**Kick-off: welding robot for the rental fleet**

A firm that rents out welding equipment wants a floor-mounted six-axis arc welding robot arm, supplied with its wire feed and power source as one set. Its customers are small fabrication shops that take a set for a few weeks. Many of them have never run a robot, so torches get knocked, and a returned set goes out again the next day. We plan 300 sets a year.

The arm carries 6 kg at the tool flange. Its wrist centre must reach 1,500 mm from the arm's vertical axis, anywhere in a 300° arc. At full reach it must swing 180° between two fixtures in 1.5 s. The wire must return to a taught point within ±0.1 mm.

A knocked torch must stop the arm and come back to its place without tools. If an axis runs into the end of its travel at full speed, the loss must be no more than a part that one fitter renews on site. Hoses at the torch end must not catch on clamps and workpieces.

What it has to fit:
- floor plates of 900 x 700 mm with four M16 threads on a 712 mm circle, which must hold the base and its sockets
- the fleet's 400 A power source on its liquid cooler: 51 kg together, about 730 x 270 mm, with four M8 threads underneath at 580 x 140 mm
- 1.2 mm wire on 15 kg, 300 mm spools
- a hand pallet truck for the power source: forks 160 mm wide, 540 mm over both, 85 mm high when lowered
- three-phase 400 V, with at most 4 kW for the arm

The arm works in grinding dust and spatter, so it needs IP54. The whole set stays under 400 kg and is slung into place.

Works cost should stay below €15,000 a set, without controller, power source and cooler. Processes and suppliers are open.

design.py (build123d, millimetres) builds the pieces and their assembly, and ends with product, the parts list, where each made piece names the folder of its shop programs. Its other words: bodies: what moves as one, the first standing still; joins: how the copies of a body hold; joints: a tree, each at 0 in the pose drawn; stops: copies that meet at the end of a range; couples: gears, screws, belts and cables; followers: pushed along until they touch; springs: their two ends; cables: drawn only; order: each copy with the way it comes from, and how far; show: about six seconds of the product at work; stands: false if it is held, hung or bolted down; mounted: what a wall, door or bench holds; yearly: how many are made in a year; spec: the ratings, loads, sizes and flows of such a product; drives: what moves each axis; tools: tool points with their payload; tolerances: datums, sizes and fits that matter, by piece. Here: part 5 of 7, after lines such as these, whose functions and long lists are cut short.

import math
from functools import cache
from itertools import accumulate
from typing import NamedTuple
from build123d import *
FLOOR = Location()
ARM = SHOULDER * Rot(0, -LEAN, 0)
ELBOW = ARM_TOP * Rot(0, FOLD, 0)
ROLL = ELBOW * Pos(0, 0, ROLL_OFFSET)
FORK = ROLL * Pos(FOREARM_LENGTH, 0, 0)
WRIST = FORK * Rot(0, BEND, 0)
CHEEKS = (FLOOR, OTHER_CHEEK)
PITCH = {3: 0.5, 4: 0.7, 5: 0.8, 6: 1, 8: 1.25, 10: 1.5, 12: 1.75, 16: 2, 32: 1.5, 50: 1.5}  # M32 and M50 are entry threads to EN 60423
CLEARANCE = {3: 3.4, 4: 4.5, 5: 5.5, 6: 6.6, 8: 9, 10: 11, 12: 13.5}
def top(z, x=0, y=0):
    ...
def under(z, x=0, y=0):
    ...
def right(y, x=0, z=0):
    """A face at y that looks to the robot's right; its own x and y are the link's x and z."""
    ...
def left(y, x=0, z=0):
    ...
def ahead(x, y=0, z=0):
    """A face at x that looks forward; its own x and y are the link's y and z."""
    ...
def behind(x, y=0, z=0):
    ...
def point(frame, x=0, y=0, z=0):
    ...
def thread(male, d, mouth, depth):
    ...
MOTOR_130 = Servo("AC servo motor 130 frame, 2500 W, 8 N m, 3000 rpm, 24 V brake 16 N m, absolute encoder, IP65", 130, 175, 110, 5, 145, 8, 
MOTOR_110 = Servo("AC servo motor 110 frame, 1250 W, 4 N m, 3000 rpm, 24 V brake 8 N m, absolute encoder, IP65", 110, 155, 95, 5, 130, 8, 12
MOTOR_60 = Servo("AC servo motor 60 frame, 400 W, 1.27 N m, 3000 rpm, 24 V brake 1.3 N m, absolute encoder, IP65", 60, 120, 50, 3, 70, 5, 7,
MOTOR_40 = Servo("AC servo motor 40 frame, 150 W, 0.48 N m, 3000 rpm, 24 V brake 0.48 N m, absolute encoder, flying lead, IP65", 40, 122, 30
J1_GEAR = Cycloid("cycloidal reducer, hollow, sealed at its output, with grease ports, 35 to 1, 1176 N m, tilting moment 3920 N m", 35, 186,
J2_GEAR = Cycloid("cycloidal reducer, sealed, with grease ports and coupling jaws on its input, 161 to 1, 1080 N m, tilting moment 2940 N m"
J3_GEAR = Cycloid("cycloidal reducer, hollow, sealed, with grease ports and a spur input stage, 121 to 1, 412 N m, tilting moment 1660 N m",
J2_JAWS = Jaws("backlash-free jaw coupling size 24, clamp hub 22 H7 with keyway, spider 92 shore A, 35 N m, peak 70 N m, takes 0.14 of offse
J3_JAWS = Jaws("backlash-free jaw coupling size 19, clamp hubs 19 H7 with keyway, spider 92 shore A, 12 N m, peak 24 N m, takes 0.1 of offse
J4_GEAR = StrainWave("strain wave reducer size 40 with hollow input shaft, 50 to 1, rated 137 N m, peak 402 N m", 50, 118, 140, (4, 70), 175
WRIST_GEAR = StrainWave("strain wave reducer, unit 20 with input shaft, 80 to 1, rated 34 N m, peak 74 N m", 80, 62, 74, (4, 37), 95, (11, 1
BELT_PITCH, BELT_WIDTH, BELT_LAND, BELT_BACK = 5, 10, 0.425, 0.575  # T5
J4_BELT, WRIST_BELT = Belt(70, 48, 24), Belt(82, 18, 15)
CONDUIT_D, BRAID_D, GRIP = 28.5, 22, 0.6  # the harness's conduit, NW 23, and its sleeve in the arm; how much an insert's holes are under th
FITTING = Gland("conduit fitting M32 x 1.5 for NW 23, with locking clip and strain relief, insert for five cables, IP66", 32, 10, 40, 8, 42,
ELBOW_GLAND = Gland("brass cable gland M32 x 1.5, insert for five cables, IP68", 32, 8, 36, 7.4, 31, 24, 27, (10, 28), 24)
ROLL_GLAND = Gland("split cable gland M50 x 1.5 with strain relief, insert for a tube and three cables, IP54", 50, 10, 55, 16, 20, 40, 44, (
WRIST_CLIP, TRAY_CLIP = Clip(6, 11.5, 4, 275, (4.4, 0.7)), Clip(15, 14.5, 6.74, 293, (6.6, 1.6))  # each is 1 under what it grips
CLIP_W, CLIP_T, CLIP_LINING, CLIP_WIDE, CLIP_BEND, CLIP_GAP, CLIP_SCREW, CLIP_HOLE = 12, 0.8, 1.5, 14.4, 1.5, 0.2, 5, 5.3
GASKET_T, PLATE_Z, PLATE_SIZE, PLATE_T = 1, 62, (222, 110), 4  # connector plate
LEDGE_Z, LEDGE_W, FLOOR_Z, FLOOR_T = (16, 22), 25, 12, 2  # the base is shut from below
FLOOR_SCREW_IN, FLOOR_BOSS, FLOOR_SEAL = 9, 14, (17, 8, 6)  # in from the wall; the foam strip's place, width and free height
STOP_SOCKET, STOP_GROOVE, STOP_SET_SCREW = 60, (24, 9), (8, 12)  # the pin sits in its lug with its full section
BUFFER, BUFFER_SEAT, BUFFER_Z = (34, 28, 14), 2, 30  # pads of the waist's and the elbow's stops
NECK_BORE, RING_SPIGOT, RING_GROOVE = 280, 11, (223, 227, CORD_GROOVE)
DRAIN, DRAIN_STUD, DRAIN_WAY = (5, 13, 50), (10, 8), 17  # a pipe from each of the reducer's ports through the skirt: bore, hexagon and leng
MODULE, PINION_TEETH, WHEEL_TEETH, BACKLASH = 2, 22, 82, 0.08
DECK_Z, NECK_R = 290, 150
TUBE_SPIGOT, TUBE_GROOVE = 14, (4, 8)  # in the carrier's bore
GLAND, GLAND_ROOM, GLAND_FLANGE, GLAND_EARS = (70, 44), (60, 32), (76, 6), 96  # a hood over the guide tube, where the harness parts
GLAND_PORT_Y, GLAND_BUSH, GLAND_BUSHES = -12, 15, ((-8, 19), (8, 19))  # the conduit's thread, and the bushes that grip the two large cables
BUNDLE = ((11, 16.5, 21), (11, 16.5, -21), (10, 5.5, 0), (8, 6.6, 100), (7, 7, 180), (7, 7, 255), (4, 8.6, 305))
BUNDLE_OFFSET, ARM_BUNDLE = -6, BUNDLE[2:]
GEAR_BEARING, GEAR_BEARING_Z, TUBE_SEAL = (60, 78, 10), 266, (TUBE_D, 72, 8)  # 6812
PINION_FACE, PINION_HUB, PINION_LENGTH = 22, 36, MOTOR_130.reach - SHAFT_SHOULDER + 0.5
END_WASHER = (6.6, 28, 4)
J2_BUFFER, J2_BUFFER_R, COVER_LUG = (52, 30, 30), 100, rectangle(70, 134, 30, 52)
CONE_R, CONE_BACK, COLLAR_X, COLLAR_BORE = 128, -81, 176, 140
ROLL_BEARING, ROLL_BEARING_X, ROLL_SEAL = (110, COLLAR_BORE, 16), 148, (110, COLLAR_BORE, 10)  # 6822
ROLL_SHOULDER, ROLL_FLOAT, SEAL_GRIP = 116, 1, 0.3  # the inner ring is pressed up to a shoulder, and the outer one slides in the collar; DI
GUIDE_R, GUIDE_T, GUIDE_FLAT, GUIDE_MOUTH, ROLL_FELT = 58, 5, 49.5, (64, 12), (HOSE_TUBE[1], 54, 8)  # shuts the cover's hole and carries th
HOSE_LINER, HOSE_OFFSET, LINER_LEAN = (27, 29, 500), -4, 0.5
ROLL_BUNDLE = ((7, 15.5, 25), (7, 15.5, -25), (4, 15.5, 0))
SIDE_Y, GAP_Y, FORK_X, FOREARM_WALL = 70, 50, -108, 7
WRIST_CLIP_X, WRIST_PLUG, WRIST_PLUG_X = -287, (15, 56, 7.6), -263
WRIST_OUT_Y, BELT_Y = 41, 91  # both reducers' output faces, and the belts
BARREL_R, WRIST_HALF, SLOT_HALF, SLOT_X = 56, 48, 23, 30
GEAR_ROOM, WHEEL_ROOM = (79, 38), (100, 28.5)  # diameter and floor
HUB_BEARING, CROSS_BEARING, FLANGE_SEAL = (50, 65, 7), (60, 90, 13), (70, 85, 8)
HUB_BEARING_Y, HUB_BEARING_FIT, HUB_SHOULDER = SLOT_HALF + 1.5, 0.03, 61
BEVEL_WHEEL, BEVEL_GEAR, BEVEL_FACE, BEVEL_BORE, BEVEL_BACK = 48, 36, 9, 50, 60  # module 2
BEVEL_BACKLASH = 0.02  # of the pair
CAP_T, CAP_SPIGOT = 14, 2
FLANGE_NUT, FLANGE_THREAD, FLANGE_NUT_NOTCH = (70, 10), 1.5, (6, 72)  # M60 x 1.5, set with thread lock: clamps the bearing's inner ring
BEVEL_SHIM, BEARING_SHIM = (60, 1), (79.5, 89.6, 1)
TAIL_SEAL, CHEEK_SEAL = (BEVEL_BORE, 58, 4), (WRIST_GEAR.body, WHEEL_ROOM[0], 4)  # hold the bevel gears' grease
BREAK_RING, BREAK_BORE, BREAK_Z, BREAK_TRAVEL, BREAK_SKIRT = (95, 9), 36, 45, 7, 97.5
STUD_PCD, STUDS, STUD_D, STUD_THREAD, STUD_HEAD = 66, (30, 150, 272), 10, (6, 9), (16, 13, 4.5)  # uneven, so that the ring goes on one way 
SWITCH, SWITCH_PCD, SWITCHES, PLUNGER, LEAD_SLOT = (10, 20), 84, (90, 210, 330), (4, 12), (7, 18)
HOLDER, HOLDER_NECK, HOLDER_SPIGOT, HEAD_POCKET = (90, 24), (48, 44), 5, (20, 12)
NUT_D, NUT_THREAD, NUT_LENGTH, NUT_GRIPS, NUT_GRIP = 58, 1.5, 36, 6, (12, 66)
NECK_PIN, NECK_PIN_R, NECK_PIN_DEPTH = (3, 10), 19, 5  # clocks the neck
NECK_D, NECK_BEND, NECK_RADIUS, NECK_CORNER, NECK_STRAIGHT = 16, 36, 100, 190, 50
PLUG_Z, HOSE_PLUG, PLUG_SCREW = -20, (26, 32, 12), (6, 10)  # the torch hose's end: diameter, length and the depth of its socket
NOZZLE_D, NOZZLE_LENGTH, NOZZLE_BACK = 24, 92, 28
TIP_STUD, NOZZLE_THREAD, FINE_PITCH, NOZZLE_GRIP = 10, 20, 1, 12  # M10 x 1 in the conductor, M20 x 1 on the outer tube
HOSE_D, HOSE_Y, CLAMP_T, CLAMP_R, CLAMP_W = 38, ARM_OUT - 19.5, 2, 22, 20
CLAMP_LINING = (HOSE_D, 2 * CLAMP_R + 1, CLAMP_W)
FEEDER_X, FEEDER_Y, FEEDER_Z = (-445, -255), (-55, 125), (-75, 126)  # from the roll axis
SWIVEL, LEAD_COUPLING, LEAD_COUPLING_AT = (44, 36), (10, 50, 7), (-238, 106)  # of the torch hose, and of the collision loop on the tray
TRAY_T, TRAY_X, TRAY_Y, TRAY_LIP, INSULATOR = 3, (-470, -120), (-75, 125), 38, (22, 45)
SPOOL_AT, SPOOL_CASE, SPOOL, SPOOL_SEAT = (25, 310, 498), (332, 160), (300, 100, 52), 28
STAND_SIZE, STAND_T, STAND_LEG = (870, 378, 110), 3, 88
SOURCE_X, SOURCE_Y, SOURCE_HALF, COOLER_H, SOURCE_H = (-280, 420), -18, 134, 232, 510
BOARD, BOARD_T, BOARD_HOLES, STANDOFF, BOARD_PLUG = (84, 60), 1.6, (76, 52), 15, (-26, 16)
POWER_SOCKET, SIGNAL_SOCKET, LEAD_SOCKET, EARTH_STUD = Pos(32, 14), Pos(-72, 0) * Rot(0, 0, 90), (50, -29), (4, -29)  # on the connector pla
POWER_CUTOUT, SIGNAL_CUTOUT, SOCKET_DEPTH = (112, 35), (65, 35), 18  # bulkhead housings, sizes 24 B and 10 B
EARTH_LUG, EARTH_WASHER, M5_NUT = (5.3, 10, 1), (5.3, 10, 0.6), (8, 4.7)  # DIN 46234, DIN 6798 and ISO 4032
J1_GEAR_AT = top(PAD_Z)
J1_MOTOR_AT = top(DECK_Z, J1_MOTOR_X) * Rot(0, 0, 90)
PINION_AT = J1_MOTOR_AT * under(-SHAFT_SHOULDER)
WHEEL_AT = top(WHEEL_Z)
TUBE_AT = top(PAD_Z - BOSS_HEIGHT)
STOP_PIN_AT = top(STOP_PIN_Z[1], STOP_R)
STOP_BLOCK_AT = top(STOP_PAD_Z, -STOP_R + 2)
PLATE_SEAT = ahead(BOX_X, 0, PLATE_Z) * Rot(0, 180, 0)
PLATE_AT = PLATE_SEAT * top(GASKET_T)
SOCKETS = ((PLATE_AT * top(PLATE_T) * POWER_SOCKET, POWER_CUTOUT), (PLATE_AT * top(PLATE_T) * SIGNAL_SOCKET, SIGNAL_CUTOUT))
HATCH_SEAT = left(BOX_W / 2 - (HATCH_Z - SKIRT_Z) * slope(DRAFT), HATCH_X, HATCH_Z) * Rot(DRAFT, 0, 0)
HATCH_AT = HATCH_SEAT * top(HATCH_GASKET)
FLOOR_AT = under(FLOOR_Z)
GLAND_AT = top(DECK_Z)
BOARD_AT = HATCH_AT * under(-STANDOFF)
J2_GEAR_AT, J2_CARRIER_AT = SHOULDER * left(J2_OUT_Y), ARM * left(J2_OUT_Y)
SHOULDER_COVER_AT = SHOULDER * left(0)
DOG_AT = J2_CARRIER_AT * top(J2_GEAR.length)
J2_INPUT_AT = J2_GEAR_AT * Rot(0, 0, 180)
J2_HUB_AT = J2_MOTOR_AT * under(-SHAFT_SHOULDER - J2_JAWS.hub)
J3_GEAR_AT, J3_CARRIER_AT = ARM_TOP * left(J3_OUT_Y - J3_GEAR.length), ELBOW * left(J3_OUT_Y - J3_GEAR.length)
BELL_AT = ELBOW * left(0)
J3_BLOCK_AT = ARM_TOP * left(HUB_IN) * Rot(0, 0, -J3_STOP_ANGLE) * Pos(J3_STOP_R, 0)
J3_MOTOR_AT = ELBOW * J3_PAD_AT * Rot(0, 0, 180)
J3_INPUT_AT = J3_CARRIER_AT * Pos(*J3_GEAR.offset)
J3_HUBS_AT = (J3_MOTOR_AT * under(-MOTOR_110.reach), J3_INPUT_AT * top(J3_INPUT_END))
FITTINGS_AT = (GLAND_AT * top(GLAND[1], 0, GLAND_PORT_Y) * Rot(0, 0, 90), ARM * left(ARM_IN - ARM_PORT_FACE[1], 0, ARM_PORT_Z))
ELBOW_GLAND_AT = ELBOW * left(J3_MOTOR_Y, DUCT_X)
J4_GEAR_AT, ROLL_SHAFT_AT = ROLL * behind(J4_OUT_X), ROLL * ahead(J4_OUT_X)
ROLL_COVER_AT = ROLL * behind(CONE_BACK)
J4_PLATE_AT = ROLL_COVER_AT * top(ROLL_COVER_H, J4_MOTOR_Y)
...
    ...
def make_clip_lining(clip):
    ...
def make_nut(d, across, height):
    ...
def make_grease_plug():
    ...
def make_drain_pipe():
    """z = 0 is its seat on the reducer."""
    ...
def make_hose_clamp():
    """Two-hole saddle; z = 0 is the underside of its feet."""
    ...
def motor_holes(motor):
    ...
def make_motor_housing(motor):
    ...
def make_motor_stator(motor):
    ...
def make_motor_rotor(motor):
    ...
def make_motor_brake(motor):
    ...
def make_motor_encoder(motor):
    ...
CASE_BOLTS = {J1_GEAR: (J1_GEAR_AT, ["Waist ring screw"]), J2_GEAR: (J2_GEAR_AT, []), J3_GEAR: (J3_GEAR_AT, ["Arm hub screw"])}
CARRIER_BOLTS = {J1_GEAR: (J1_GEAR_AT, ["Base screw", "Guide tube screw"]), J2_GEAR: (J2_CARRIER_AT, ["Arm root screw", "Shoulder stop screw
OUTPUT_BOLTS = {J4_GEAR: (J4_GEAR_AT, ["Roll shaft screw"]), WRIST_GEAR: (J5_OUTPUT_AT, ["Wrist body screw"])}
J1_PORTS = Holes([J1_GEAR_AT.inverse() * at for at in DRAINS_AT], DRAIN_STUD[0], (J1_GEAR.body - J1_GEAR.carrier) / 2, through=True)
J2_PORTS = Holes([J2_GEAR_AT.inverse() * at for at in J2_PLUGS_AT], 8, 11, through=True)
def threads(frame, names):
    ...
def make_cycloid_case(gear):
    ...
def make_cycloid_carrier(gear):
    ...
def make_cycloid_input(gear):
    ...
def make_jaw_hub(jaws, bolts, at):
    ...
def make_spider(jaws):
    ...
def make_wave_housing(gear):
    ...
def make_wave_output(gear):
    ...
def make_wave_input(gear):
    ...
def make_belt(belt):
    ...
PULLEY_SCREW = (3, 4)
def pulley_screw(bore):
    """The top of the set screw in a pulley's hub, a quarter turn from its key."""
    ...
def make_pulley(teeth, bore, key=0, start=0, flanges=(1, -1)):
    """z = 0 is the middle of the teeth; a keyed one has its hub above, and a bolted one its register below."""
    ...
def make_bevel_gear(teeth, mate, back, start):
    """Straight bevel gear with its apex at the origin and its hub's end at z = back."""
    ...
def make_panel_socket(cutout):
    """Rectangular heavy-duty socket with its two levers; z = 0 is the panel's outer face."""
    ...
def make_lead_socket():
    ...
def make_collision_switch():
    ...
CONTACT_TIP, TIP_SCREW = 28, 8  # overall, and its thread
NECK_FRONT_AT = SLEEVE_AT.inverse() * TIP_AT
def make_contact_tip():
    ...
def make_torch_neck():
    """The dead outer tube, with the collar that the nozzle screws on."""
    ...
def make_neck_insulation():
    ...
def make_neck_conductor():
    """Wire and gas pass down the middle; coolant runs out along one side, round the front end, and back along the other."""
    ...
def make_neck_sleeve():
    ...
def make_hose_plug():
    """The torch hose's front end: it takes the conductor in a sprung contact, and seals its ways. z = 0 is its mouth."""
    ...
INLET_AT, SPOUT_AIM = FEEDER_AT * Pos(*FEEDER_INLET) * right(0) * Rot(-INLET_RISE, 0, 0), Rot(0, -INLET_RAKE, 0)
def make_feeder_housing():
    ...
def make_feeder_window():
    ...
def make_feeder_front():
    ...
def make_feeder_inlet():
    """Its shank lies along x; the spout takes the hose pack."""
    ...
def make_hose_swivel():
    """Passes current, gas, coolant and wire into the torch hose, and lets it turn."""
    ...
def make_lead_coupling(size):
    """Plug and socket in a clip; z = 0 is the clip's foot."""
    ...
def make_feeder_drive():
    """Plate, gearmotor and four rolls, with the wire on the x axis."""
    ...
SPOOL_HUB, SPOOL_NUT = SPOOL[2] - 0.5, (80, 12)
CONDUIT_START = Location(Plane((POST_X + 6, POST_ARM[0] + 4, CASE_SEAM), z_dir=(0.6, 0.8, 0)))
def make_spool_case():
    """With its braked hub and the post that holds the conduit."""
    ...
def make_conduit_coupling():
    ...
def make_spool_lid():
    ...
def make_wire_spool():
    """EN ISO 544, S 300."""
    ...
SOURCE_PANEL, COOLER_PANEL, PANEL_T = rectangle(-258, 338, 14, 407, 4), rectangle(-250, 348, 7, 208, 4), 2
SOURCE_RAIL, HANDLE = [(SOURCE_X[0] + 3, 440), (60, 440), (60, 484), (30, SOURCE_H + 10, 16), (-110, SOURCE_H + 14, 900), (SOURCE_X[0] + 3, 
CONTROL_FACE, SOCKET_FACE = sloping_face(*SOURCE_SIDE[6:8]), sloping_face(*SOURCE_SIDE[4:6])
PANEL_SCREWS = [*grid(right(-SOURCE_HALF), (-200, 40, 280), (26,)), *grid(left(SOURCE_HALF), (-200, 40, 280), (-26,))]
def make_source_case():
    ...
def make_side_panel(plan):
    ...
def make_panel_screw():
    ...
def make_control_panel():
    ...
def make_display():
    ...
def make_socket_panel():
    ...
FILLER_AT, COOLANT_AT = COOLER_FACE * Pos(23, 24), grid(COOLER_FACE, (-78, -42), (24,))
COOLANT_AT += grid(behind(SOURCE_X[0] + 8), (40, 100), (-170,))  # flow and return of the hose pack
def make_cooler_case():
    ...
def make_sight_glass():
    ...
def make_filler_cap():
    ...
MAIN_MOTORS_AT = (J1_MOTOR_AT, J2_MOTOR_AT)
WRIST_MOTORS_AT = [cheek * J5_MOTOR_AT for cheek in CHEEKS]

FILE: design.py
PULLEY_SET_AT = [J4_PULLEY_AT * pulley_screw(MOTOR_60.shaft), *(cheek * MOTOR_PULLEY_AT * pulley_screw(MOTOR_40.shaft) for cheek in CHEEKS), *(cheek * INPUT_PULLEY_AT * pulley_screw(WRIST_GEAR.end_d) for cheek in CHEEKS)]
ROLL_BEARING_AT, HUB_BEARING_AT, CROSS_BEARING_AT = ROLL * ahead(ROLL_BEARING_X), WRIST * left(HUB_BEARING_Y), J6_AT * top(BEARING_BACK)
NOZZLE_AT, EARTH_AT = TIP_AT * top(-NOZZLE_BACK), PLATE_AT * under(0, *EARTH_STUD)
HOSE_PLUG_AT, SWIVEL_AT, COUPLING_AT = SLEEVE_AT * top(PLUG_Z), FEEDER_AT * ahead(FEEDER_X[1] + 34), TRAY_AT * top(TRAY_T, *LEAD_COUPLING_AT)
GREASE_PLUGS_AT = [*PLUGS_AT, PINION_PLUG_AT, *(at * top(DRAIN[2]) for at in DRAINS_AT), *J2_PLUGS_AT, *J3_PLUGS_AT, *J6_PLUGS_AT]
FITTING_INSERTS_AT = (FITTINGS_AT[0] * insert_at(FITTING), FITTINGS_AT[1] * insert_at(FITTING) * under(0))  # z runs with the harness
CLIP_NUTS_AT = [at * under(0) for name in ("Wrist clip screw", "Tray clip screw") for at in B[name].on_all_sides().at]

if __name__ == "__main__":
    assembly = Compound(children=[
        FLOOR * make_base(),  # Base-1
        J1_GEAR_AT * make_cycloid_carrier(J1_GEAR),  # Waist reducer carrier-1
        J1_GEAR_AT * make_cycloid_case(J1_GEAR),  # Waist reducer case-1
        J1_GEAR_AT * make_cycloid_input(J1_GEAR),  # Waist reducer input-1
        TUBE_AT * make_guide_tube(),  # Guide tube-1
        TUBE_AT * top(sum(TUBE_GROOVE) / 2) * make_o_ring(TUBE_O_RING),  # Guide tube O-ring-1
        FLOOR * make_waist_ring(),  # Waist ring-1
        top(sum(RING_GROOVE[:2]) / 2) * make_o_ring(WAIST_O_RING),  # Waist O-ring-1
        WHEEL_AT * make_centre_gear(),  # Centre gear-1
        top(GEAR_BEARING_Z) * make_bearing_ring(GEAR_BEARING, False),  # Centre gear bearing inner ring-1
        top(GEAR_BEARING_Z) * make_bearing_ring(GEAR_BEARING, True),  # Centre gear bearing outer ring-1
        FLOOR * make_turret(),  # Turret-1
        under(DECK_Z) * make_lip_seal(TUBE_SEAL),  # Guide tube seal-1
        *[at * make_grease_plug() for at in GREASE_PLUGS_AT],  # Grease plug
        *[at * make_grease_plug() for at in (J2_GAUGE_AT, J4_GAUGE_AT)],  # Gauge plug
        GLAND_AT * make_harness_gland(),  # Harness gland-1

        *[GLAND_AT * top(GLAND_ROOM[1], *place) * make_ring(BUNDLE[0][0] - GRIP, GLAND_BUSH, GLAND[1] - GLAND_ROOM[1]) for place in GLAND_BUSHES],  # Harness gland bush
        *[at * make_gland(FITTING) for at in FITTINGS_AT],  # Conduit fitting
        *[at * make_gland_insert(FITTING, laid_out(ARM_BUNDLE)) for at in FITTING_INSERTS_AT],  # Conduit fitting insert
        HARNESS_CLAMP_AT * make_hose_clamp(),  # Harness clamp-1
        HARNESS_CLAMP_AT * right(CLAMP_W / 2, 0, CLAMP_R) * Rot(0, 0, 90) * make_clamp_insert(),  # Harness clamp insert-1
        *[at * make_drain_pipe() for at in DRAINS_AT],  # Drain pipe
        *[at * make_motor_housing(MOTOR_130) for at in MAIN_MOTORS_AT],  # Motor 130 housing
        *[at * make_motor_stator(MOTOR_130) for at in MAIN_MOTORS_AT],  # Motor 130 stator
        *[at * make_motor_rotor(MOTOR_130) for at in MAIN_MOTORS_AT],  # Motor 130 rotor
        *[at * make_motor_brake(MOTOR_130) for at in MAIN_MOTORS_AT],  # Motor 130 brake
        *[at * make_motor_encoder(MOTOR_130) for at in MAIN_MOTORS_AT],  # Motor 130 encoder
        PINION_AT * make_waist_pinion(),  # Waist pinion-1
        PINION_AT * top(PINION_LENGTH) * make_ring(*END_WASHER),  # Pinion washer-1
        STOP_PIN_AT * make_stop_pin(),  # Stop pin-1
        STOP_SET_AT * make_screw("ISO4026", *STOP_SET_SCREW),  # Stop pin set screw-1
        STOP_BLOCK_AT * make_stop_block(),  # Stop block-1
        *[at * make_pad(BUFFER, 6) for at in J1_PADS + J3_PADS],  # Stop buffer
        FLOOR_AT * make_floor_cover(),  # Floor cover-1
        top(FLOOR_Z) * make_floor_seal(),  # Floor seal-1
        PLATE_SEAT * make_plate_gasket(),  # Connector plate gasket-1
        PLATE_AT * make_connector_plate(),  # Connector plate-1
        SOCKETS[0][0] * make_panel_socket(POWER_CUTOUT),  # Power socket-1
        SOCKETS[1][0] * make_panel_socket(SIGNAL_CUTOUT),  # Signal socket-1
        PLATE_AT * top(PLATE_T, *LEAD_SOCKET) * make_lead_socket(),  # Welder socket-1
        PLATE_AT * under(0, *LEAD_SOCKET) * make_nut(16, 19, 3),  # Welder socket nut-1
        EARTH_AT * make_ring(*EARTH_LUG),  # Earth lug-1
        EARTH_AT * top(EARTH_LUG[2]) * make_ring(*EARTH_WASHER),  # Earth washer-1
        EARTH_AT * top(EARTH_LUG[2] + EARTH_WASHER[2]) * make_nut(B["Earth screw"].d, *M5_NUT),  # Earth nut-1
        HATCH_SEAT * make_hatch_gasket(),  # Hatch gasket-1
        HATCH_AT * make_battery_hatch(),  # Battery hatch-1
        *[at * under(0) * make_nut(3, 5.5, STANDOFF) for at in B["Standoff screw"].at],  # Standoff
        BOARD_AT * make_battery_board(),  # Encoder battery board-1

        J2_GEAR_AT * make_cycloid_case(J2_GEAR),  # Shoulder reducer case-1
        J2_CARRIER_AT * make_cycloid_carrier(J2_GEAR),  # Shoulder reducer carrier-1
        J2_INPUT_AT * make_cycloid_input(J2_GEAR),  # Shoulder reducer input-1
        J2_HUB_AT * make_jaw_hub(J2_JAWS, B["Shoulder coupling screw"], J2_HUB_AT),  # Shoulder coupling hub-1
        J2_HUB_AT * make_spider(J2_JAWS),  # Shoulder coupling spider-1
        SHOULDER_COVER_AT * make_shoulder_cover(),  # Shoulder cover-1
        DOG_AT * make_shoulder_dog(),  # Shoulder stop dog-1
        *[at * make_pad(J2_BUFFER, 3) for at in J2_PADS],  # Shoulder buffer
        ARM * make_lower_arm(),  # Lower arm-1
        SLOT_PLUG_AT * make_slot_plug(),  # Arm slot plug-1
        WINDOW_PLUG_AT * make_window_plug(),  # Arm window plug-1
        J3_BLOCK_AT * make_elbow_stop_block(),  # Elbow stop block-1
        *[at * make_hose_clamp() for at in CLAMPS_AT],  # Hose clamp
        *[at * right(CLAMP_W / 2, 0, CLAMP_R) * make_ring(*CLAMP_LINING) for at in CLAMPS_AT],  # Hose clamp lining

        J3_GEAR_AT * make_cycloid_case(J3_GEAR),  # Elbow reducer case-1
        J3_CARRIER_AT * make_cycloid_carrier(J3_GEAR),  # Elbow reducer carrier-1
        J3_INPUT_AT * make_cycloid_input(J3_GEAR),  # Elbow reducer input-1
        BELL_AT * make_elbow_bell(),  # Elbow bell-1
        ELBOW * make_elbow_housing(),  # Elbow housing-1
        J3_MOTOR_AT * make_motor_housing(MOTOR_110),  # Motor 110 housing-1
        J3_MOTOR_AT * make_motor_stator(MOTOR_110),  # Motor 110 stator-1
        J3_MOTOR_AT * make_motor_rotor(MOTOR_110),  # Motor 110 rotor-1
        J3_MOTOR_AT * make_motor_brake(MOTOR_110),  # Motor 110 brake-1
        J3_MOTOR_AT * make_motor_encoder(MOTOR_110),  # Motor 110 encoder-1
        *[at * make_jaw_hub(J3_JAWS, B["Elbow coupling screw"], J3_HUBS_AT[0]) for at in J3_HUBS_AT],  # Elbow coupling hub
        J3_HUBS_AT[0] * make_spider(J3_JAWS),  # Elbow coupling spider-1
        ELBOW * make_elbow_duct(),  # Elbow duct-1
        ELBOW_GLAND_AT * make_gland(ELBOW_GLAND),  # Elbow gland-1
        ELBOW_GLAND_AT * insert_at(ELBOW_GLAND) * make_gland_insert(ELBOW_GLAND, laid_out(ARM_BUNDLE)),  # Elbow gland insert-1

        J4_GEAR_AT * make_wave_housing(J4_GEAR),  # Roll reducer housing-1
        J4_GEAR_AT * make_wave_output(J4_GEAR),  # Roll reducer output-1
        J4_GEAR_AT * make_wave_input(J4_GEAR),  # Roll reducer input-1
        ROLL_SHAFT_AT * make_roll_shaft(),  # Roll shaft-1
        HOSE_TUBE_AT * make_hose_tube(),  # Hose tube-1
        ROLL_BEARING_AT * make_bearing_ring(ROLL_BEARING, False),  # Roll bearing inner ring-1
        ROLL_BEARING_AT * make_bearing_ring(ROLL_BEARING, True),  # Roll bearing outer ring-1
        ROLL * behind(COLLAR_X) * make_lip_seal(ROLL_SEAL, SEAL_GRIP),  # Roll seal-1
        J4_BELT_AT * make_pulley(J4_BELT.driven, J4_GEAR.bore, start=J4_BELT.phases()[0]),  # Roll input pulley-1
        J4_PULLEY_AT * make_pulley(J4_BELT.driver, MOTOR_60.shaft, MOTOR_60.key, flanges=(1,)),  # Roll motor pulley-1
        J4_BELT_AT * make_belt(J4_BELT),  # Roll belt-1
        ROLL_COVER_AT * make_roll_cover(),  # Roll cover-1
        GUIDE_AT * make_hose_guide(),  # Hose guide-1
        GUIDE_AT * under(0) * make_ring(*ROLL_FELT),  # Roll felt ring-1
        ROLL_GLAND_AT * make_gland(ROLL_GLAND),  # Roll gland-1
        ROLL_GLAND_AT * insert_at(ROLL_GLAND) * make_gland_insert(ROLL_GLAND, [(HOSE_LINER[1], (HOSE_OFFSET, 0)), *laid_out(ROLL_BUNDLE)]),  # Roll gland insert-1
        LINER_AT * make_ring(*HOSE_LINER),  # Hose liner-1
        J4_PLATE_AT * make_roll_motor_plate(),  # Roll motor plate-1
        J4_MOTOR_AT * make_motor_housing(MOTOR_60),  # Motor 60 housing-1
        J4_MOTOR_AT * make_motor_stator(MOTOR_60),  # Motor 60 stator-1
        J4_ROTOR_AT * make_motor_rotor(MOTOR_60),  # Motor 60 rotor-1
        J4_MOTOR_AT * make_motor_brake(MOTOR_60),  # Motor 60 brake-1
        J4_MOTOR_AT * make_motor_encoder(MOTOR_60),  # Motor 60 encoder-1

        FORK * make_forearm(),  # Forearm-1
        FORK * ahead(FORK_X) * make_hose_apron(),  # Hose apron-1
        FORK * right(WRIST_HALF + 0.5) * make_cheek_seal(),  # Cheek seal-1
        *[cheek * SEAT_AT * make_cover_gasket() for cheek in CHEEKS],  # Cover gasket
        *[cheek * LID_AT * make_forearm_cover() for cheek in CHEEKS],  # Forearm cover
        *[cheek * SEAT_AT * make_gear_seat() for cheek in CHEEKS],  # Reducer seat
        *[at * make_wave_housing(WRIST_GEAR) for at in (J5_GEAR_AT, J6_GEAR_AT)],  # Wrist reducer housing
        *[at * make_wave_output(WRIST_GEAR) for at in (J5_OUTPUT_AT, J6_OUTPUT_AT)],  # Wrist reducer output
        *[cheek * WRIST_INPUT_AT * make_wave_input(WRIST_GEAR) for cheek in CHEEKS],  # Wrist reducer input
        *[cheek * WRIST_PLATE_AT * make_wrist_motor_plate() for cheek in CHEEKS],  # Wrist motor plate
        *[at * make_motor_housing(MOTOR_40) for at in WRIST_MOTORS_AT],  # Motor 40 housing
        *[at * make_motor_stator(MOTOR_40) for at in WRIST_MOTORS_AT],  # Motor 40 stator
        *[cheek * WRIST_ROTOR_AT * make_motor_rotor(MOTOR_40) for cheek in CHEEKS],  # Motor 40 rotor
        *[at * make_motor_brake(MOTOR_40) for at in WRIST_MOTORS_AT],  # Motor 40 brake
        *[at * make_motor_encoder(MOTOR_40) for at in WRIST_MOTORS_AT],  # Motor 40 encoder
        *[cheek * MOTOR_PULLEY_AT * make_pulley(WRIST_BELT.driver, MOTOR_40.shaft, MOTOR_40.key, flanges=(1,)) for cheek in CHEEKS],  # Wrist motor pulley
        *[cheek * INPUT_PULLEY_AT * make_pulley(WRIST_BELT.driven, WRIST_GEAR.end_d, 3) for cheek in CHEEKS],  # Wrist input pulley
        *[at * make_screw("ISO4026", *PULLEY_SCREW) for at in PULLEY_SET_AT],  # Pulley set screw
        *[cheek * WRIST_BELT_AT * make_belt(WRIST_BELT) for cheek in CHEEKS],  # Wrist belt
        *[cheek * FORK * make_cable_bracket() for cheek in CHEEKS],  # Cable bracket
        *[cheek * WRIST_CLIP_AT * make_clip(WRIST_CLIP) for cheek in CHEEKS],  # Wrist clip
        *[cheek * WRIST_CLIP_AT * make_clip_lining(WRIST_CLIP) for cheek in CHEEKS],  # Wrist clip lining
        *[at * make_nut(CLIP_SCREW, *M5_NUT) for at in CLIP_NUTS_AT],  # Clip nut
        *[cheek * WRIST_PLUG_AT * make_lead_coupling(WRIST_PLUG) for cheek in CHEEKS],  # Wrist lead coupling

        WRIST * make_wrist_body(),  # Wrist body-1
        HUB_AT * make_gear_hub(),  # Gear hub-1
        HUB_BEARING_AT * make_bearing_ring(HUB_BEARING, False),  # Hub bearing inner ring-1
        HUB_BEARING_AT * make_bearing_ring(HUB_BEARING, True),  # Hub bearing outer ring-1
        WRIST * left(0) * make_bevel_gear(BEVEL_WHEEL, BEVEL_GEAR, WRIST_OUT_Y - BEVEL_SHIM[1], 0),  # Bevel wheel-1
        J6_AT * make_bevel_gear(BEVEL_GEAR, BEVEL_WHEEL, BEVEL_BACK, 180 / BEVEL_GEAR),  # Bevel gear-1
        HUB_AT * make_bevel_shim(),  # Bevel shim-1
        J6_AT * top(GEAR_ROOM[1] - TAIL_SEAL[2]) * make_lip_seal(TAIL_SEAL),  # Tail seal-1
        J6_AT * make_tool_flange(),  # Tool flange-1
        CROSS_BEARING_AT * make_bearing_ring(CROSS_BEARING, False),  # Flange bearing inner ring-1
        CROSS_BEARING_AT * make_bearing_ring(CROSS_BEARING, True),  # Flange bearing outer ring-1
        CROSS_BEARING_AT * under(0) * make_flange_nut(),  # Flange nut-1
        CROSS_BEARING_AT * under(0) * make_bearing_shim(),  # Bearing shim-1
        CAP_AT * make_wrist_cap(),  # Wrist cap-1
        CAP_AT * under(CAP_T) * make_lip_seal(FLANGE_SEAL),  # Flange seal-1

        TOOL * make_torch_adapter(),  # Torch adapter-1
        *[at * make_breakaway_spring() for at in STUDS_AT],  # Breakaway spring
        *[at * make_breakaway_stud() for at in STUDS_AT],  # Breakaway stud
        *[at * make_collision_switch() for at in SWITCHES_AT],  # Collision switch
        *[at * top(SWITCH[1] + BREAK_TRAVEL + 1 - PLUNGER[1]) * make_pin(*PLUNGER) for at in SWITCHES_AT],  # Collision switch plunger
        BREAK_AT * make_breakaway_ring(),  # Breakaway ring-1
        HOLDER_AT * make_torch_holder(),  # Torch holder-1
        HOSE_PLUG_AT * make_hose_plug(),  # Torch hose plug-1
        *[HOLDER_AT * at * make_screw("ISO4026", *PLUG_SCREW) for at in PLUG_SCREWS_AT],  # Hose plug set screw
        SLEEVE_AT * top(-NECK_PIN_DEPTH, NECK_PIN_R) * make_pin(*NECK_PIN),  # Neck pin-1
        SLEEVE_AT * make_neck_sleeve(),  # Neck sleeve-1
        SLEEVE_AT * make_torch_nut(),  # Torch nut-1
        SLEEVE_AT * make_torch_neck(),  # Torch neck-1
        SLEEVE_AT * make_neck_insulation(),  # Neck insulation-1
        SLEEVE_AT * make_neck_conductor(),  # Neck conductor-1
        TIP_AT * make_tip_holder(),  # Tip holder-1
        TIP_AT * TIP_THREAD.at[0] * make_contact_tip(),  # Contact tip-1
        TIP_AT * make_ring(*NOZZLE_INSULATOR),  # Nozzle insulator-1
        NOZZLE_AT * make_gas_nozzle(),  # Gas nozzle-1

        TRAY_AT * make_feeder_tray(),  # Feeder tray-1
        *[at * make_ring(CLEARANCE[6], *INSULATOR) for at in B["Feeder screw"].at],  # Feeder insulator
        FEEDER_AT * make_feeder_housing(),  # Wire feeder housing-1
        FEEDER_AT * make_feeder_window(),  # Wire feeder window-1
        FEEDER_AT * make_feeder_front(),  # Wire feeder front-1
        FEEDER_AT * make_feeder_drive(),  # Wire feeder drive-1
        SWIVEL_AT * make_hose_swivel(),  # Wire feeder swivel-1
        INLET_AT * make_feeder_inlet(),  # Wire feeder inlet-1
        COUPLING_AT * make_lead_coupling(LEAD_COUPLING),  # Collision lead coupling-1
        BUNDLE_CLIP_AT * make_clip(TRAY_CLIP),  # Tray clip-1
        BUNDLE_CLIP_AT * make_clip_lining(TRAY_CLIP),  # Tray clip lining-1
        RAMP_AT * make_accessory_plate(),  # Accessory plate-1
        BRACKET_AT * make_spool_bracket(),  # Spool bracket-1
        SPOOL_CASE_AT * make_spool_case(),  # Spool case-1
        SPOOL_CASE_AT * top(SPOOL_SEAT) * make_wire_spool(),  # Wire spool-1
        SPOOL_CASE_AT * top(SPOOL_SEAT + SPOOL[1]) * make_ring(SPOOL_HUB, *SPOOL_NUT),  # Spool nut-1
        SPOOL_CASE_AT * make_spool_lid(),  # Spool lid-1
        SPOOL_CASE_AT * CONDUIT_START * make_conduit_coupling(),  # Conduit coupling-1

        STAND_DECK_AT * make_stand_deck(),  # Stand deck-1
        *[at * top(STAND_T) * make_stand_side() for at in STAND_SIDES_AT],  # Stand side
        *[at * make_stand_runner() for at in STAND_SIDES_AT],  # Stand runner
        COOLER_AT * make_cooler_case(),  # Cooler case-1
        *[COOLER_AT * right(y) * make_side_panel(COOLER_PANEL) for y in (PANEL_T - SOURCE_HALF, SOURCE_HALF)],  # Cooler side panel
        *[COOLER_AT * at * make_panel_screw() for at in PANEL_SCREWS],  # Cooler panel screw
        COOLER_AT * FILLER_AT * make_filler_cap(),  # Cooler filler cap-1
        *[COOLER_AT * at * make_ring(9, 22, 6) for at in COOLANT_AT],  # Cooler coupling
        COOLER_AT * ahead(406) * make_sight_glass(),  # Cooler sight glass-1
        SOURCE_AT * make_source_case(),  # Power source case-1
        *[SOURCE_AT * right(y) * make_side_panel(SOURCE_PANEL) for y in (PANEL_T - SOURCE_HALF, SOURCE_HALF)],  # Power source side panel
        *[SOURCE_AT * at * make_panel_screw() for at in PANEL_SCREWS],  # Power source panel screw
        *[SOURCE_AT * ahead(30, y, HANDLE[2]) * make_ring(0, HANDLE[0], 260) for y in (-HANDLE[1], HANDLE[1])],  # Power source handle
        SOURCE_AT * CONTROL_FACE * make_control_panel(),  # Power source control panel-1
        SOURCE_AT * CONTROL_FACE * make_display(),  # Power source display-1
        SOURCE_AT * SOCKET_FACE * make_socket_panel(),  # Power source socket panel-1

        *[screw for screw in screws("Base screw")],  # Base screw
        *[screw for screw in screws("Guide tube screw")],  # Guide tube screw
        *[screw for screw in screws("Waist ring screw")],  # Waist ring screw
        *[screw for screw in screws("Centre gear screw")],  # Centre gear screw
        *[screw for screw in screws("Pinion screw")],  # Pinion screw
        *[screw for screw in screws("Turret screw")],  # Turret screw
        *[screw for screw in screws("Waist motor screw")],  # Waist motor screw
        *[screw for screw in screws("Stop block screw")],  # Stop block screw
        *[screw for screw in screws("Connector plate screw")],  # Connector plate screw
        *[screw for screw in screws("Socket screw")],  # Socket screw
        *[screw for screw in screws("Hatch screw")],  # Hatch screw
        *[screw for screw in screws("Floor cover screw")],  # Floor cover screw
        *[screw for screw in screws("Gland screw")],  # Gland screw
        *[screw for screw in screws("Earth screw")],  # Earth screw
        *[screw for screw in screws("Harness clamp screw")],  # Harness clamp screw
        *[screw for screw in screws("Standoff screw")],  # Standoff screw
        *[screw for screw in screws("Board screw")],  # Board screw
        *[screw for screw in screws("Shoulder gear screw")],  # Shoulder gear screw
        *[screw for screw in screws("Shoulder stop screw")],  # Shoulder stop screw
        *[screw for screw in screws("Shoulder cover screw")],  # Shoulder cover screw
        *[screw for screw in screws("Shoulder motor screw")],  # Shoulder motor screw
        *[screw for screw in screws("Shoulder coupling screw")],  # Shoulder coupling screw
        *[screw for screw in screws("Arm root screw")],  # Arm root screw
        *[screw for screw in screws("Arm hub screw")],  # Arm hub screw
        *[screw for screw in screws("Arm blanking screw")],  # Arm blanking screw
        *[screw for screw in screws("Hose clamp screw")],  # Hose clamp screw
        *[screw for screw in screws("Elbow gear screw")],  # Elbow gear screw
        *[screw for screw in screws("Elbow stop screw")],  # Elbow stop screw
        *[screw for screw in screws("Bell screw")],  # Bell screw
        *[screw for screw in screws("Elbow motor screw")],  # Elbow motor screw
        *[screw for screw in screws("Elbow coupling screw")],  # Elbow coupling screw
        *[screw for screw in screws("Roll gear screw")],  # Roll gear screw
        *[screw for screw in screws("Roll shaft screw")],  # Roll shaft screw
        *[screw for screw in screws("Roll pulley screw")],  # Roll pulley screw
        *[screw for screw in screws("Roll cover screw")],  # Roll cover screw
        *[screw for screw in screws("Roll motor screw")],  # Roll motor screw
        *[screw for screw in screws("Roll plate screw")],  # Roll plate screw
        *[screw for screw in screws("Hose guide screw")],  # Hose guide screw
        *[screw for screw in screws("Forearm screw")],  # Forearm screw
        *[screw for screw in screws("Wrist gear screw")],  # Wrist gear screw
        *[screw for screw in screws("Gear seat screw")],  # Gear seat screw
        *[screw for screw in screws("Wrist motor screw")],  # Wrist motor screw
        *[screw for screw in screws("Wrist plate screw")],  # Wrist plate screw
        *[screw for screw in screws("Cable bracket screw")],  # Cable bracket screw
        *[screw for screw in screws("Wrist clip screw")],  # Wrist clip screw
        *[screw for screw in screws("Wrist body screw")],  # Wrist body screw

        *[screw for screw in screws("Gear hub screw")],  # Gear hub screw
        *[screw for screw in screws("Wrist cap screw")],  # Wrist cap screw
        *[screw for screw in screws("Forearm cover screw")],  # Forearm cover screw
        *[screw for screw in screws("Torch adapter screw")],  # Torch adapter screw
        *[screw for screw in screws("Torch blanking screw")],  # Torch blanking screw
        *[screw for screw in screws("Torch holder screw")],  # Torch holder screw
        *[screw for screw in screws("Feeder tray screw")],  # Feeder tray screw
        *[screw for screw in screws("Tray clip screw")],  # Tray clip screw
        *[screw for screw in screws("Feeder screw")],  # Feeder screw
        *[screw for screw in screws("Accessory plate screw")],  # Accessory plate screw
        *[screw for screw in screws("Spool bracket screw")],  # Spool bracket screw
        *[screw for screw in screws("Spool case screw")],  # Spool case screw
        *[screw for screw in screws("Cooler screw")],  # Cooler screw
        *[pin for pin in dowels("Base dowel")],  # Base dowel
        *[pin for pin in dowels("Turret dowel")],  # Turret dowel
        *[pin for pin in dowels("Shoulder cover dowel")],  # Shoulder cover dowel
        *[pin for pin in dowels("Shoulder stop dowel")],  # Shoulder stop dowel
        *[pin for pin in dowels("Arm root dowel")],  # Arm root dowel
        *[pin for pin in dowels("Elbow stop dowel")],  # Elbow stop dowel
        *[pin for pin in dowels("Elbow gear dowel")],  # Elbow gear dowel
        *[pin for pin in dowels("Bell dowel")],  # Bell dowel
        *[pin for pin in dowels("Forearm dowel")],  # Forearm dowel
        *[pin for pin in dowels("Wrist dowel")],  # Wrist dowel
        *[pin for pin in dowels("Gear hub dowel")],  # Gear hub dowel
        *[pin for pin in dowels("Torch adapter dowel")],  # Torch adapter dowel
        *[pin for pin in dowels("Torch holder dowel")],  # Torch holder dowel
    ])


# ================================================================ product
SILVER, DARK, MOTOR_PAINT, RED, BLACK = "#b4b6b9 paint", "#4b4c53 paint", "#3d3d45 paint", "#d0201c plastic", "#232327 plastic"
IRON, CAST_ALLOY, ALLOY, SHEET, STEEL, GEAR_STEEL = "ductile iron", "aluminium A356", "aluminium 6061-T6", "mild steel S235", "steel C45", "case-hardening steel 16MnCr5"
LAMINATE, ACETAL = "phenolic laminate", "acetal (POM)"


def made(folder, material, finish, *screwed):
    return {"folder": folder, "material": material, "finish": finish} | ({"threads": list(screwed)} if screwed else {})


def bought(name, material, finish, grams, tapped=(), **more):
    return {"bought": name, "material": material, "finish": finish, "grams": round(grams, 1), **more} | ({"threads": list(tapped)} if tapped else {})


def fine(male, d, pitch, low, high, frame=FLOOR):
    return {"male": male, "d": d, "pitch": pitch, "from": point(frame, z=low), "to": point(frame, z=high)}


def motor_pieces(motor):
    holes = motor_holes(motor)
    tapped = {"housing": [thread(False, motor.screw, at, holes.depth) for at in holes.at if motor.tapped], "rotor": B["Pinion screw"].threads(J1_MOTOR_AT) * (motor is MOTOR_130)}
    parts = {"housing": ("aluminium", MOTOR_PAINT, 0.32), "stator": ("electrical steel", "copper", 0.23), "rotor": ("steel", "steel", 0.2), "brake": ("steel", "blackened steel", 0.17), "encoder": ("aluminium", MOTOR_PAINT, 0.08)}
    return {f"Motor {motor.side} {part}": bought(motor.name, material, finish, share * motor.grams, tapped.get(part, ())) for part, (material, finish, share) in parts.items()}


def cycloid_pieces(name, gear, input_threads=()):
    ports = [thread(False, holes.d, at, holes.depth) for owner, holes in ((J1_GEAR, J1_PORTS), (J2_GEAR, J2_PORTS)) if gear is owner for at in holes.at]
    parts = {"case": threads(*CASE_BOLTS[gear]) + ports, "carrier": threads(*CARRIER_BOLTS[gear]), "input": input_threads}
    return {f"{name} reducer {part}": bought(gear.name, "hardened steel", "blackened steel", grams, tapped) for grams, (part, tapped) in zip(gear.grams, parts.items())}


def wave_pieces(name, gear, input_threads=()):
    parts = {"housing": (0.6, ()), "output": (0.27, threads(*OUTPUT_BOLTS[gear])), "input": (0.13, input_threads)}
    return {f"{name} reducer {part}": bought(gear.name, "hardened steel", "steel", share * gear.grams, tapped) for part, (share, tapped) in parts.items()}


def bearing_pieces(name, title, grams):
    return {f"{name} bearing {ring} ring": bought(title, "bearing steel", "ground steel", grams / 2) for ring in ("inner", "outer")}


def pulley_piece(teeth, bore, grams, more=""):
    tapped = [thread(False, PULLEY_SCREW[0], pulley_screw(bore) * top(1), PULLEY_SCREW[1] + 1)] * (bore < J4_GEAR.bore)
    return bought(f"timing pulley T5, {teeth} teeth, 10 mm belt, bore {bore}" + ", keyway" * len(tapped) + more, "aluminium 6061", "aluminium", grams, tapped)


def belt_piece(belt):
    return bought(f"timing belt T5, 10 wide, endless, {belt.teeth * BELT_PITCH} long, {belt.teeth} teeth", "rubber", "black rubber", 0.12 * belt.teeth, flexible=True)


def dowel_piece(pins):
    if pins.diamond:
        return bought(f"diamond locating pin {pins.d} x {pins.length}, head {pins.proud} long, shank r6, hardened and ground", "hardened steel", "ground steel", 0.53 * pins.length)
    return {"bought": f"ISO2338 {pins.d}x{pins.length}"}


def gland_pieces(name, gland, material, finish, grams, insert_grams):
    return {name: bought(gland.name, material, finish, grams, [thread(True, gland.thread, FLOOR, gland.reach)]), f"{name} insert": bought(gland.name, "rubber", "black rubber", insert_grams)}


def coupling_pieces(name, jaws, at, hub_grams, spider_grams):
    return {f"{name} hub": bought(jaws.name, "aluminium", "aluminium", hub_grams, B[f"{name} screw"].threads(at)), f"{name} spider": bought(jaws.name, "rubber", "#d8b020 plastic", spider_grams)}


def clip_pieces(name, clip):
    title = f"P-clip {clip.d} mm, band {CLIP_W} wide, rubber-lined steel, M{CLIP_SCREW}"
    return {name: bought(title, "zinc steel", "zinc steel", clip.grams[0]), f"{name} lining": bought(title, "rubber", "black rubber", clip.grams[1], flexible=True)}


def seal_piece(size, grams):
    return bought("rotary shaft seal {} x {} x {}, type A, nbr".format(*size), "rubber", "black rubber", grams)


CLAMP = "two-hole pipe saddle with a split rubber lining, for 38 mm"
HARNESS_CLAMP = "two-hole strain relief saddle, with a slit rubber insert for seven cables"
ENTRY_HOOD = "split cable entry hood, with an M32 x 1.5 port and strain relief bushes for two cables, IP65"
FEEDER = "MIG/MAG feeder unit for robots, four-roll drive, 42 V 100 W, 1 to 25 m/min, with a swivel for the torch hose and an angled inlet for the hose pack"
NECK = f"MIG/MAG robot torch neck, {NECK_BEND} degrees, liquid-cooled, 400 A, with an insulated outer tube, IEC 60974-7"
SWITCH_UNIT = "sealed plunger switch, normally closed, 24 V 0.1 A, opens after 0.5 of its 8 mm travel"
SPOOL_HOLDER = "spool case for 300 mm spools, with braked hub and conduit post"
COOLER = "torch cooler, 24 V pump and fan, 1.1 kW of cooling"
SOURCE = "MIG/MAG inverter power source, 400 A, three-phase 400 V, with fan, fuses and mains switch"
WELDER_SOCKET = "M12 panel socket with its nut, A-coded, 8 poles, 30 V 2 A"
BEVELS = f"straight bevel gear set, module {MODULE}, {BEVEL_WHEEL} and {BEVEL_GEAR} teeth, bore {BEVEL_BORE} H7, case-hardened, ground and lapped as a pair for {BEVEL_BACKLASH} backlash"

PIECES = {
    "Base": made("base", IRON, SILVER),
    "Guide tube": made("guide_tube", STEEL, "blackened steel"),
    "Waist ring": made("waist_ring", CAST_ALLOY, SILVER),
    "Centre gear": made("centre_gear", GEAR_STEEL, "steel"),
    "Waist pinion": made("waist_pinion", GEAR_STEEL, "steel"),
    "Turret": made("turret", IRON, SILVER),
    "Stop pin": made("stop_pin", "alloy steel 42CrMo4", "zinc steel"),
    "Stop block": made("stop_block", STEEL, "zinc steel"),
    "Connector plate": made("connector_plate", SHEET, "zinc steel"),
    "Connector plate gasket": made("plate_gasket", "rubber NBR", "grey rubber"),
    "Battery hatch": made("battery_hatch", SHEET, "zinc steel"),
    "Hatch gasket": made("hatch_gasket", "rubber NBR", "grey rubber"),
    "Floor cover": made("floor_cover", "aluminium 5052-H32", "aluminium"),
    "Encoder battery board": made("battery_board", "FR4", "green plastic"),
    "Shoulder cover": made("shoulder_cover", CAST_ALLOY, SILVER),
    "Shoulder stop dog": made("shoulder_dog", STEEL, "blackened steel"),
    "Lower arm": made("lower_arm", CAST_ALLOY, SILVER),
    "Arm slot plug": made("slot_plug", "rubber NBR", "black rubber"),
    "Arm window plug": made("window_plug", "rubber NBR", "black rubber"),
    "Elbow stop block": made("elbow_stop_block", STEEL, "zinc steel"),
    "Elbow bell": made("elbow_bell", CAST_ALLOY, SILVER),
    "Elbow housing": made("elbow_housing", CAST_ALLOY, SILVER),
    "Elbow duct": made("elbow_duct", "PA12", BLACK),
    "Cable bracket": made("cable_bracket", SHEET, "zinc steel"),
    "Roll shaft": made("roll_shaft", ALLOY, "aluminium"),
    "Hose tube": made("hose_tube", ACETAL, BLACK),
    "Hose guide": made("hose_guide", ACETAL, BLACK, thread(False, ROLL_GLAND.thread, top(GUIDE_MOUTH[1]), GUIDE_MOUTH[1])),
    "Roll cover": made("roll_cover", CAST_ALLOY, SILVER),
    "Roll motor plate": made("roll_motor_plate", SHEET, "zinc steel"),
    "Forearm": made("forearm", CAST_ALLOY, SILVER),
    "Forearm cover": made("forearm_cover", CAST_ALLOY, SILVER),
    "Cover gasket": made("cover_gasket", "rubber NBR", "grey rubber"),
    "Hose apron": made("hose_apron", "rubber NBR", "black rubber"),
    "Reducer seat": made("gear_seat", ALLOY, "aluminium"),
    "Wrist motor plate": made("wrist_motor_plate", SHEET, "zinc steel"),
    "Wrist body": made("wrist_body", CAST_ALLOY, SILVER),
    "Gear hub": made("gear_hub", STEEL, "steel"),
    "Bevel shim": made("bevel_shim", "spring steel", "ground steel"),
    "Tool flange": made("tool_flange", STEEL, "blackened steel", fine(True, CROSS_BEARING[0], FLANGE_THREAD, *FLANGE_THREAD_Z)),
    "Wrist cap": made("wrist_cap", ALLOY, "aluminium"),
    "Torch adapter": made("torch_adapter", ALLOY, "#38383c paint"),
    "Breakaway ring": made("breakaway_ring", STEEL, "zinc steel"),
    "Breakaway stud": made("breakaway_stud", "alloy steel 42CrMo4", "blackened steel", fine(True, STUD_THREAD[0], PITCH[STUD_THREAD[0]], -STUD_THREAD[1], -STUD_RELIEF[1])),
    "Breakaway spring": made("breakaway_spring", "spring steel", "spring steel"),
    "Torch holder": made("torch_holder", LAMINATE, BLACK, fine(True, HOLDER_NECK[0], NUT_THREAD, NUT_START, HOLDER_NECK[1])),
    "Torch nut": made("torch_nut", LAMINATE, BLACK, fine(False, HOLDER_NECK[0], NUT_THREAD, NUT_BACK, NUT_SEAT - 4)),
    "Tip holder": made("tip_holder", "brass C360", "brass", fine(True, TIP_STUD, FINE_PITCH, -TIP_SPIGOT, -TIP_RELIEF[1])),
    "Gas nozzle": made("gas_nozzle", "brass C360", "brass", fine(False, NOZZLE_THREAD, FINE_PITCH, 0, NOZZLE_GRIP + 2)),
    "Feeder tray": made("feeder_tray", SHEET, "zinc steel"),
    "Accessory plate": made("accessory_plate", SHEET, "#77797c paint"),
    "Spool bracket": made("spool_bracket", SHEET, "black paint"),
    "Stand deck": made("stand_deck", SHEET, DARK),
    "Stand side": made("stand_side", SHEET, DARK),
    "Stand runner": made("stand_runner", SHEET, DARK),
    "Bearing shim": made("bearing_shim", "spring steel", "ground steel"),
    "Flange nut": made("flange_nut", STEEL, "blackened steel", fine(False, CROSS_BEARING[0], FLANGE_THREAD, 0, FLANGE_NUT[1])),
    **motor_pieces(MOTOR_110), **motor_pieces(MOTOR_130), **motor_pieces(MOTOR_60), **motor_pieces(MOTOR_40),
    **cycloid_pieces("Waist", J1_GEAR, B["Centre gear screw"].threads(J1_GEAR_AT)), **cycloid_pieces("Shoulder", J2_GEAR), **cycloid_pieces("Elbow", J3_GEAR),
    **wave_pieces("Roll", J4_GEAR, B["Roll pulley screw"].threads(J4_GEAR_AT)), **wave_pieces("Wrist", WRIST_GEAR),
    **bearing_pieces("Centre gear", "ball bearing 6812, 60 x 78 x 10, 11.4 kN", 105),
    **bearing_pieces("Roll", "ball bearing 6822 C4, 110 x 140 x 16, 28 kN", 500),
    **bearing_pieces("Hub", "ball bearing 6810-2RS C3, 50 x 65 x 7, 6.1 kN", 52),
    **bearing_pieces("Flange", "crossed roller bearing 60 x 90 x 13, split outer ring, 24.3 kN", 300),
    "Guide tube seal": seal_piece(TUBE_SEAL, 37),
    "Roll seal": seal_piece(ROLL_SEAL, 110),
    "Flange seal": seal_piece(FLANGE_SEAL, 32),
    "Waist O-ring": {"bought": "ORING {:g}x{:g}".format(*WAIST_O_RING)},
    "Guide tube O-ring": {"bought": "ORING {:g}x{:g}".format(*TUBE_O_RING)},
    "Tail seal": seal_piece(TAIL_SEAL, 4),
    "Cheek seal": bought("rotary seal {} x {} x {}, lip outside, nbr".format(*CHEEK_SEAL), "rubber", "black rubber", 20),
    "Roll felt ring": bought("oiled felt ring {} x {} x {}".format(*ROLL_FELT), "felt", "grey felt", 1.3),
    "Floor seal": bought("self-adhesive closed-cell epdm foam strip {} x {}".format(*FLOOR_SEAL[1:]), "foam", "black rubber", 12),
    "Roll input pulley": pulley_piece(J4_BELT.driven, J4_GEAR.bore, 104, f", register {J4_GEAR.end_d} H7"),
    "Roll motor pulley": pulley_piece(J4_BELT.driver, MOTOR_60.shaft, 34, ", one flange"),
    "Wrist input pulley": pulley_piece(WRIST_BELT.driven, WRIST_GEAR.end_d, 22),
    "Wrist motor pulley": pulley_piece(WRIST_BELT.driver, MOTOR_40.shaft, 14, ", one flange"),
    "Roll belt": belt_piece(J4_BELT),
    "Wrist belt": belt_piece(WRIST_BELT),
    "Bevel wheel": bought(BEVELS, GEAR_STEEL, "steel", 360),
    "Bevel gear": bought(BEVELS, GEAR_STEEL, "steel", 200),
    **coupling_pieces("Shoulder coupling", J2_JAWS, J2_HUB_AT, 100, 20),
    **coupling_pieces("Elbow coupling", J3_JAWS, J3_HUBS_AT[0], 68, 11),
    "Drain pipe": bought(f"grease extension, hexagon {DRAIN[1]}, {DRAIN[2]} long, M{DRAIN_STUD[0]} male to M8 female", "steel", "zinc steel", 50, [thread(True, DRAIN_STUD[0], FLOOR, DRAIN_STUD[1]), thread(False, 8, top(DRAIN[2]), 10)]),
    "Pinion washer": bought("shaft end washer 6.6 x 28 x 4, hardened", "steel", "zinc steel", 18),
    **dict.fromkeys(("Grease plug", "Gauge plug"), bought("screw plug M8 with sealing collar, steel, hexagon socket 4", SHEET, "zinc steel", 5, [fine(True, 8, PITCH[8], 0, -8)])),
    "Stop buffer": bought("polyurethane buffer pad {} x {} x {}, 95 shore A".format(*BUFFER), "rubber", "black rubber", 15),
    "Shoulder buffer": bought("polyurethane buffer block {} x {} x {}, 95 shore A".format(*J2_BUFFER), "rubber", "black rubber", 56),
    "Stop pin set screw": {"bought": "ISO4026 M{}x{}".format(*STOP_SET_SCREW)},
    "Pulley set screw": {"bought": "ISO4026 M{}x{}".format(*PULLEY_SCREW)},
    "Hose plug set screw": {"bought": "ISO4026 M{}x{}".format(*PLUG_SCREW)},
    "Neck pin": {"bought": "ISO2338 {}x{}".format(*NECK_PIN)},
    "Collision switch": bought(SWITCH_UNIT, "plastic", BLACK, 3),
    "Collision switch plunger": bought(SWITCH_UNIT, "stainless steel", "steel", 1.1),
    "Collision lead coupling": bought("M8 plug and socket, keyed, 3 poles, 30 V 3 A, IP67, in a self-adhesive clip", "PA6", BLACK, 9),
    "Wrist lead coupling": bought("in-line hybrid plug and socket, push-pull, keyed, 4 poles 630 V 8 A and 8 poles 60 V 2 A, IP67, in a self-adhesive clip", "PA6", BLACK, 24),
    "Torch hose plug": bought("front coupling of a liquid-cooled 400 A torch hose", "brass", "brass", 120),
    "Torch neck": bought(NECK, "stainless steel", "chrome", 84, [fine(True, NOZZLE_THREAD, FINE_PITCH, 0, NOZZLE_GRIP, NECK_FRONT_AT * top(-NOZZLE_BACK))]),
    "Neck sleeve": bought(NECK, "brass", "brass", 235),
    "Neck insulation": bought(NECK, "PTFE", "white plastic", 9),
    "Neck conductor": bought(NECK, "copper", "copper", 175, [fine(False, TIP_STUD, FINE_PITCH, 0, -TIP_SPIGOT - 2, NECK_FRONT_AT)]),
    "Nozzle insulator": bought("ceramic spatter guard for a MIG/MAG torch, alumina, {:g} x {:g} x {:g}".format(*NOZZLE_INSULATOR), "ceramic", "white plastic", 6.5),
    "Contact tip": bought(f"contact tip M6 x {CONTACT_TIP}, CuCrZr, for 1.2 mm wire", "copper", "copper", 9, [fine(True, 6, 1, 0, -TIP_SCREW)]),
    "Standoff": bought(f"brass board spacer M3 x {STANDOFF}, tapped through", "brass", "brass", 2.6, [fine(False, 3, 0.5, 0, STANDOFF)]),
    "Power socket": bought("heavy-duty panel connector, size 24 B, modular, keyed, 9 poles 690 V 40 A, 16 poles 400 V 16 A and earth, IP65", "aluminium", "grey paint", 380),
    "Signal socket": bought("heavy-duty panel connector, size 10 B, keyed, 42 poles, 250 V 10 A, IP65", "aluminium", "grey paint", 200),
    "Welder socket": bought(WELDER_SOCKET, "brass", "nickel", 20, [fine(True, 16, 1.5, 0, -12)]),
    "Welder socket nut": bought(WELDER_SOCKET, "brass", "nickel", 2.8, [fine(False, 16, 1.5, 0, 3)]),
    "Earth lug": bought("ring terminal M5 for 2.5 mm2", "copper", "tin", 0.5),
    "Earth washer": bought("serrated lock washer DIN 6798 A, 5.3 x 10 x 0.6", "spring steel", "zinc steel", 0.3),
    **dict.fromkeys(("Earth nut", "Clip nut"), {"bought": "ISO4032 M5"}),
    "Hose clamp": bought(CLAMP, "steel", "black paint", 50),
    "Hose clamp lining": bought(CLAMP, "rubber", "black rubber", 11),
    "Harness clamp": bought(HARNESS_CLAMP, "steel", "black paint", 50),
    "Harness clamp insert": bought(HARNESS_CLAMP, "rubber", "black rubber", 35),
    "Harness gland": bought(ENTRY_HOOD, "PA6", BLACK, 95, [thread(False, FITTING.thread, top(GLAND[1], 0, GLAND_PORT_Y), GLAND[1] - GLAND_ROOM[1])]),
    "Harness gland bush": bought(ENTRY_HOOD, "rubber", "black rubber", 1.3),
    **gland_pieces("Conduit fitting", FITTING, "PA6", BLACK, 35, 8),
    **gland_pieces("Elbow gland", ELBOW_GLAND, "brass", "nickel", 126, 8),
    **gland_pieces("Roll gland", ROLL_GLAND, "PA6", BLACK, 33, 15),
    **clip_pieces("Wrist clip", WRIST_CLIP),
    **clip_pieces("Tray clip", TRAY_CLIP),
    "Hose liner": bought("PTFE tube {} x {}, cut {} long".format(*HOSE_LINER), "PTFE", "white plastic", 95),
    "Feeder insulator": bought("nylon spacer sleeve 6.6 x 22 x 45", "PA6", BLACK, 17.5),
    "Wire feeder housing": bought(FEEDER, "PC-ABS", "#a51d1d plastic", 1300, B["Feeder screw"].threads(FEEDER_AT)),
    "Wire feeder window": bought(FEEDER, "PC", "#6d5a5c plastic", 90),
    "Wire feeder front": bought(FEEDER, "PA6-GF30", BLACK, 720),
    "Wire feeder drive": bought(FEEDER, "steel", "steel", 3200),
    "Wire feeder swivel": bought(FEEDER, "brass", BLACK, 300),
    "Wire feeder inlet": bought(FEEDER, "brass", BLACK, 280),
    "Spool case": bought(SPOOL_HOLDER, "PP", "#2b2a32 plastic", 1700, B["Spool case screw"].threads(SPOOL_CASE_AT)),
    "Spool lid": bought(SPOOL_HOLDER, "PP", "#2b2a32 plastic", 450),
    "Spool nut": bought(SPOOL_HOLDER, "PP", BLACK, 32),
    "Conduit coupling": bought(SPOOL_HOLDER, "brass", "brass", 60),
    "Wire spool": bought("welding wire 1.2 mm, 15 kg on a 300 mm spool", "steel", "copper", 15700),
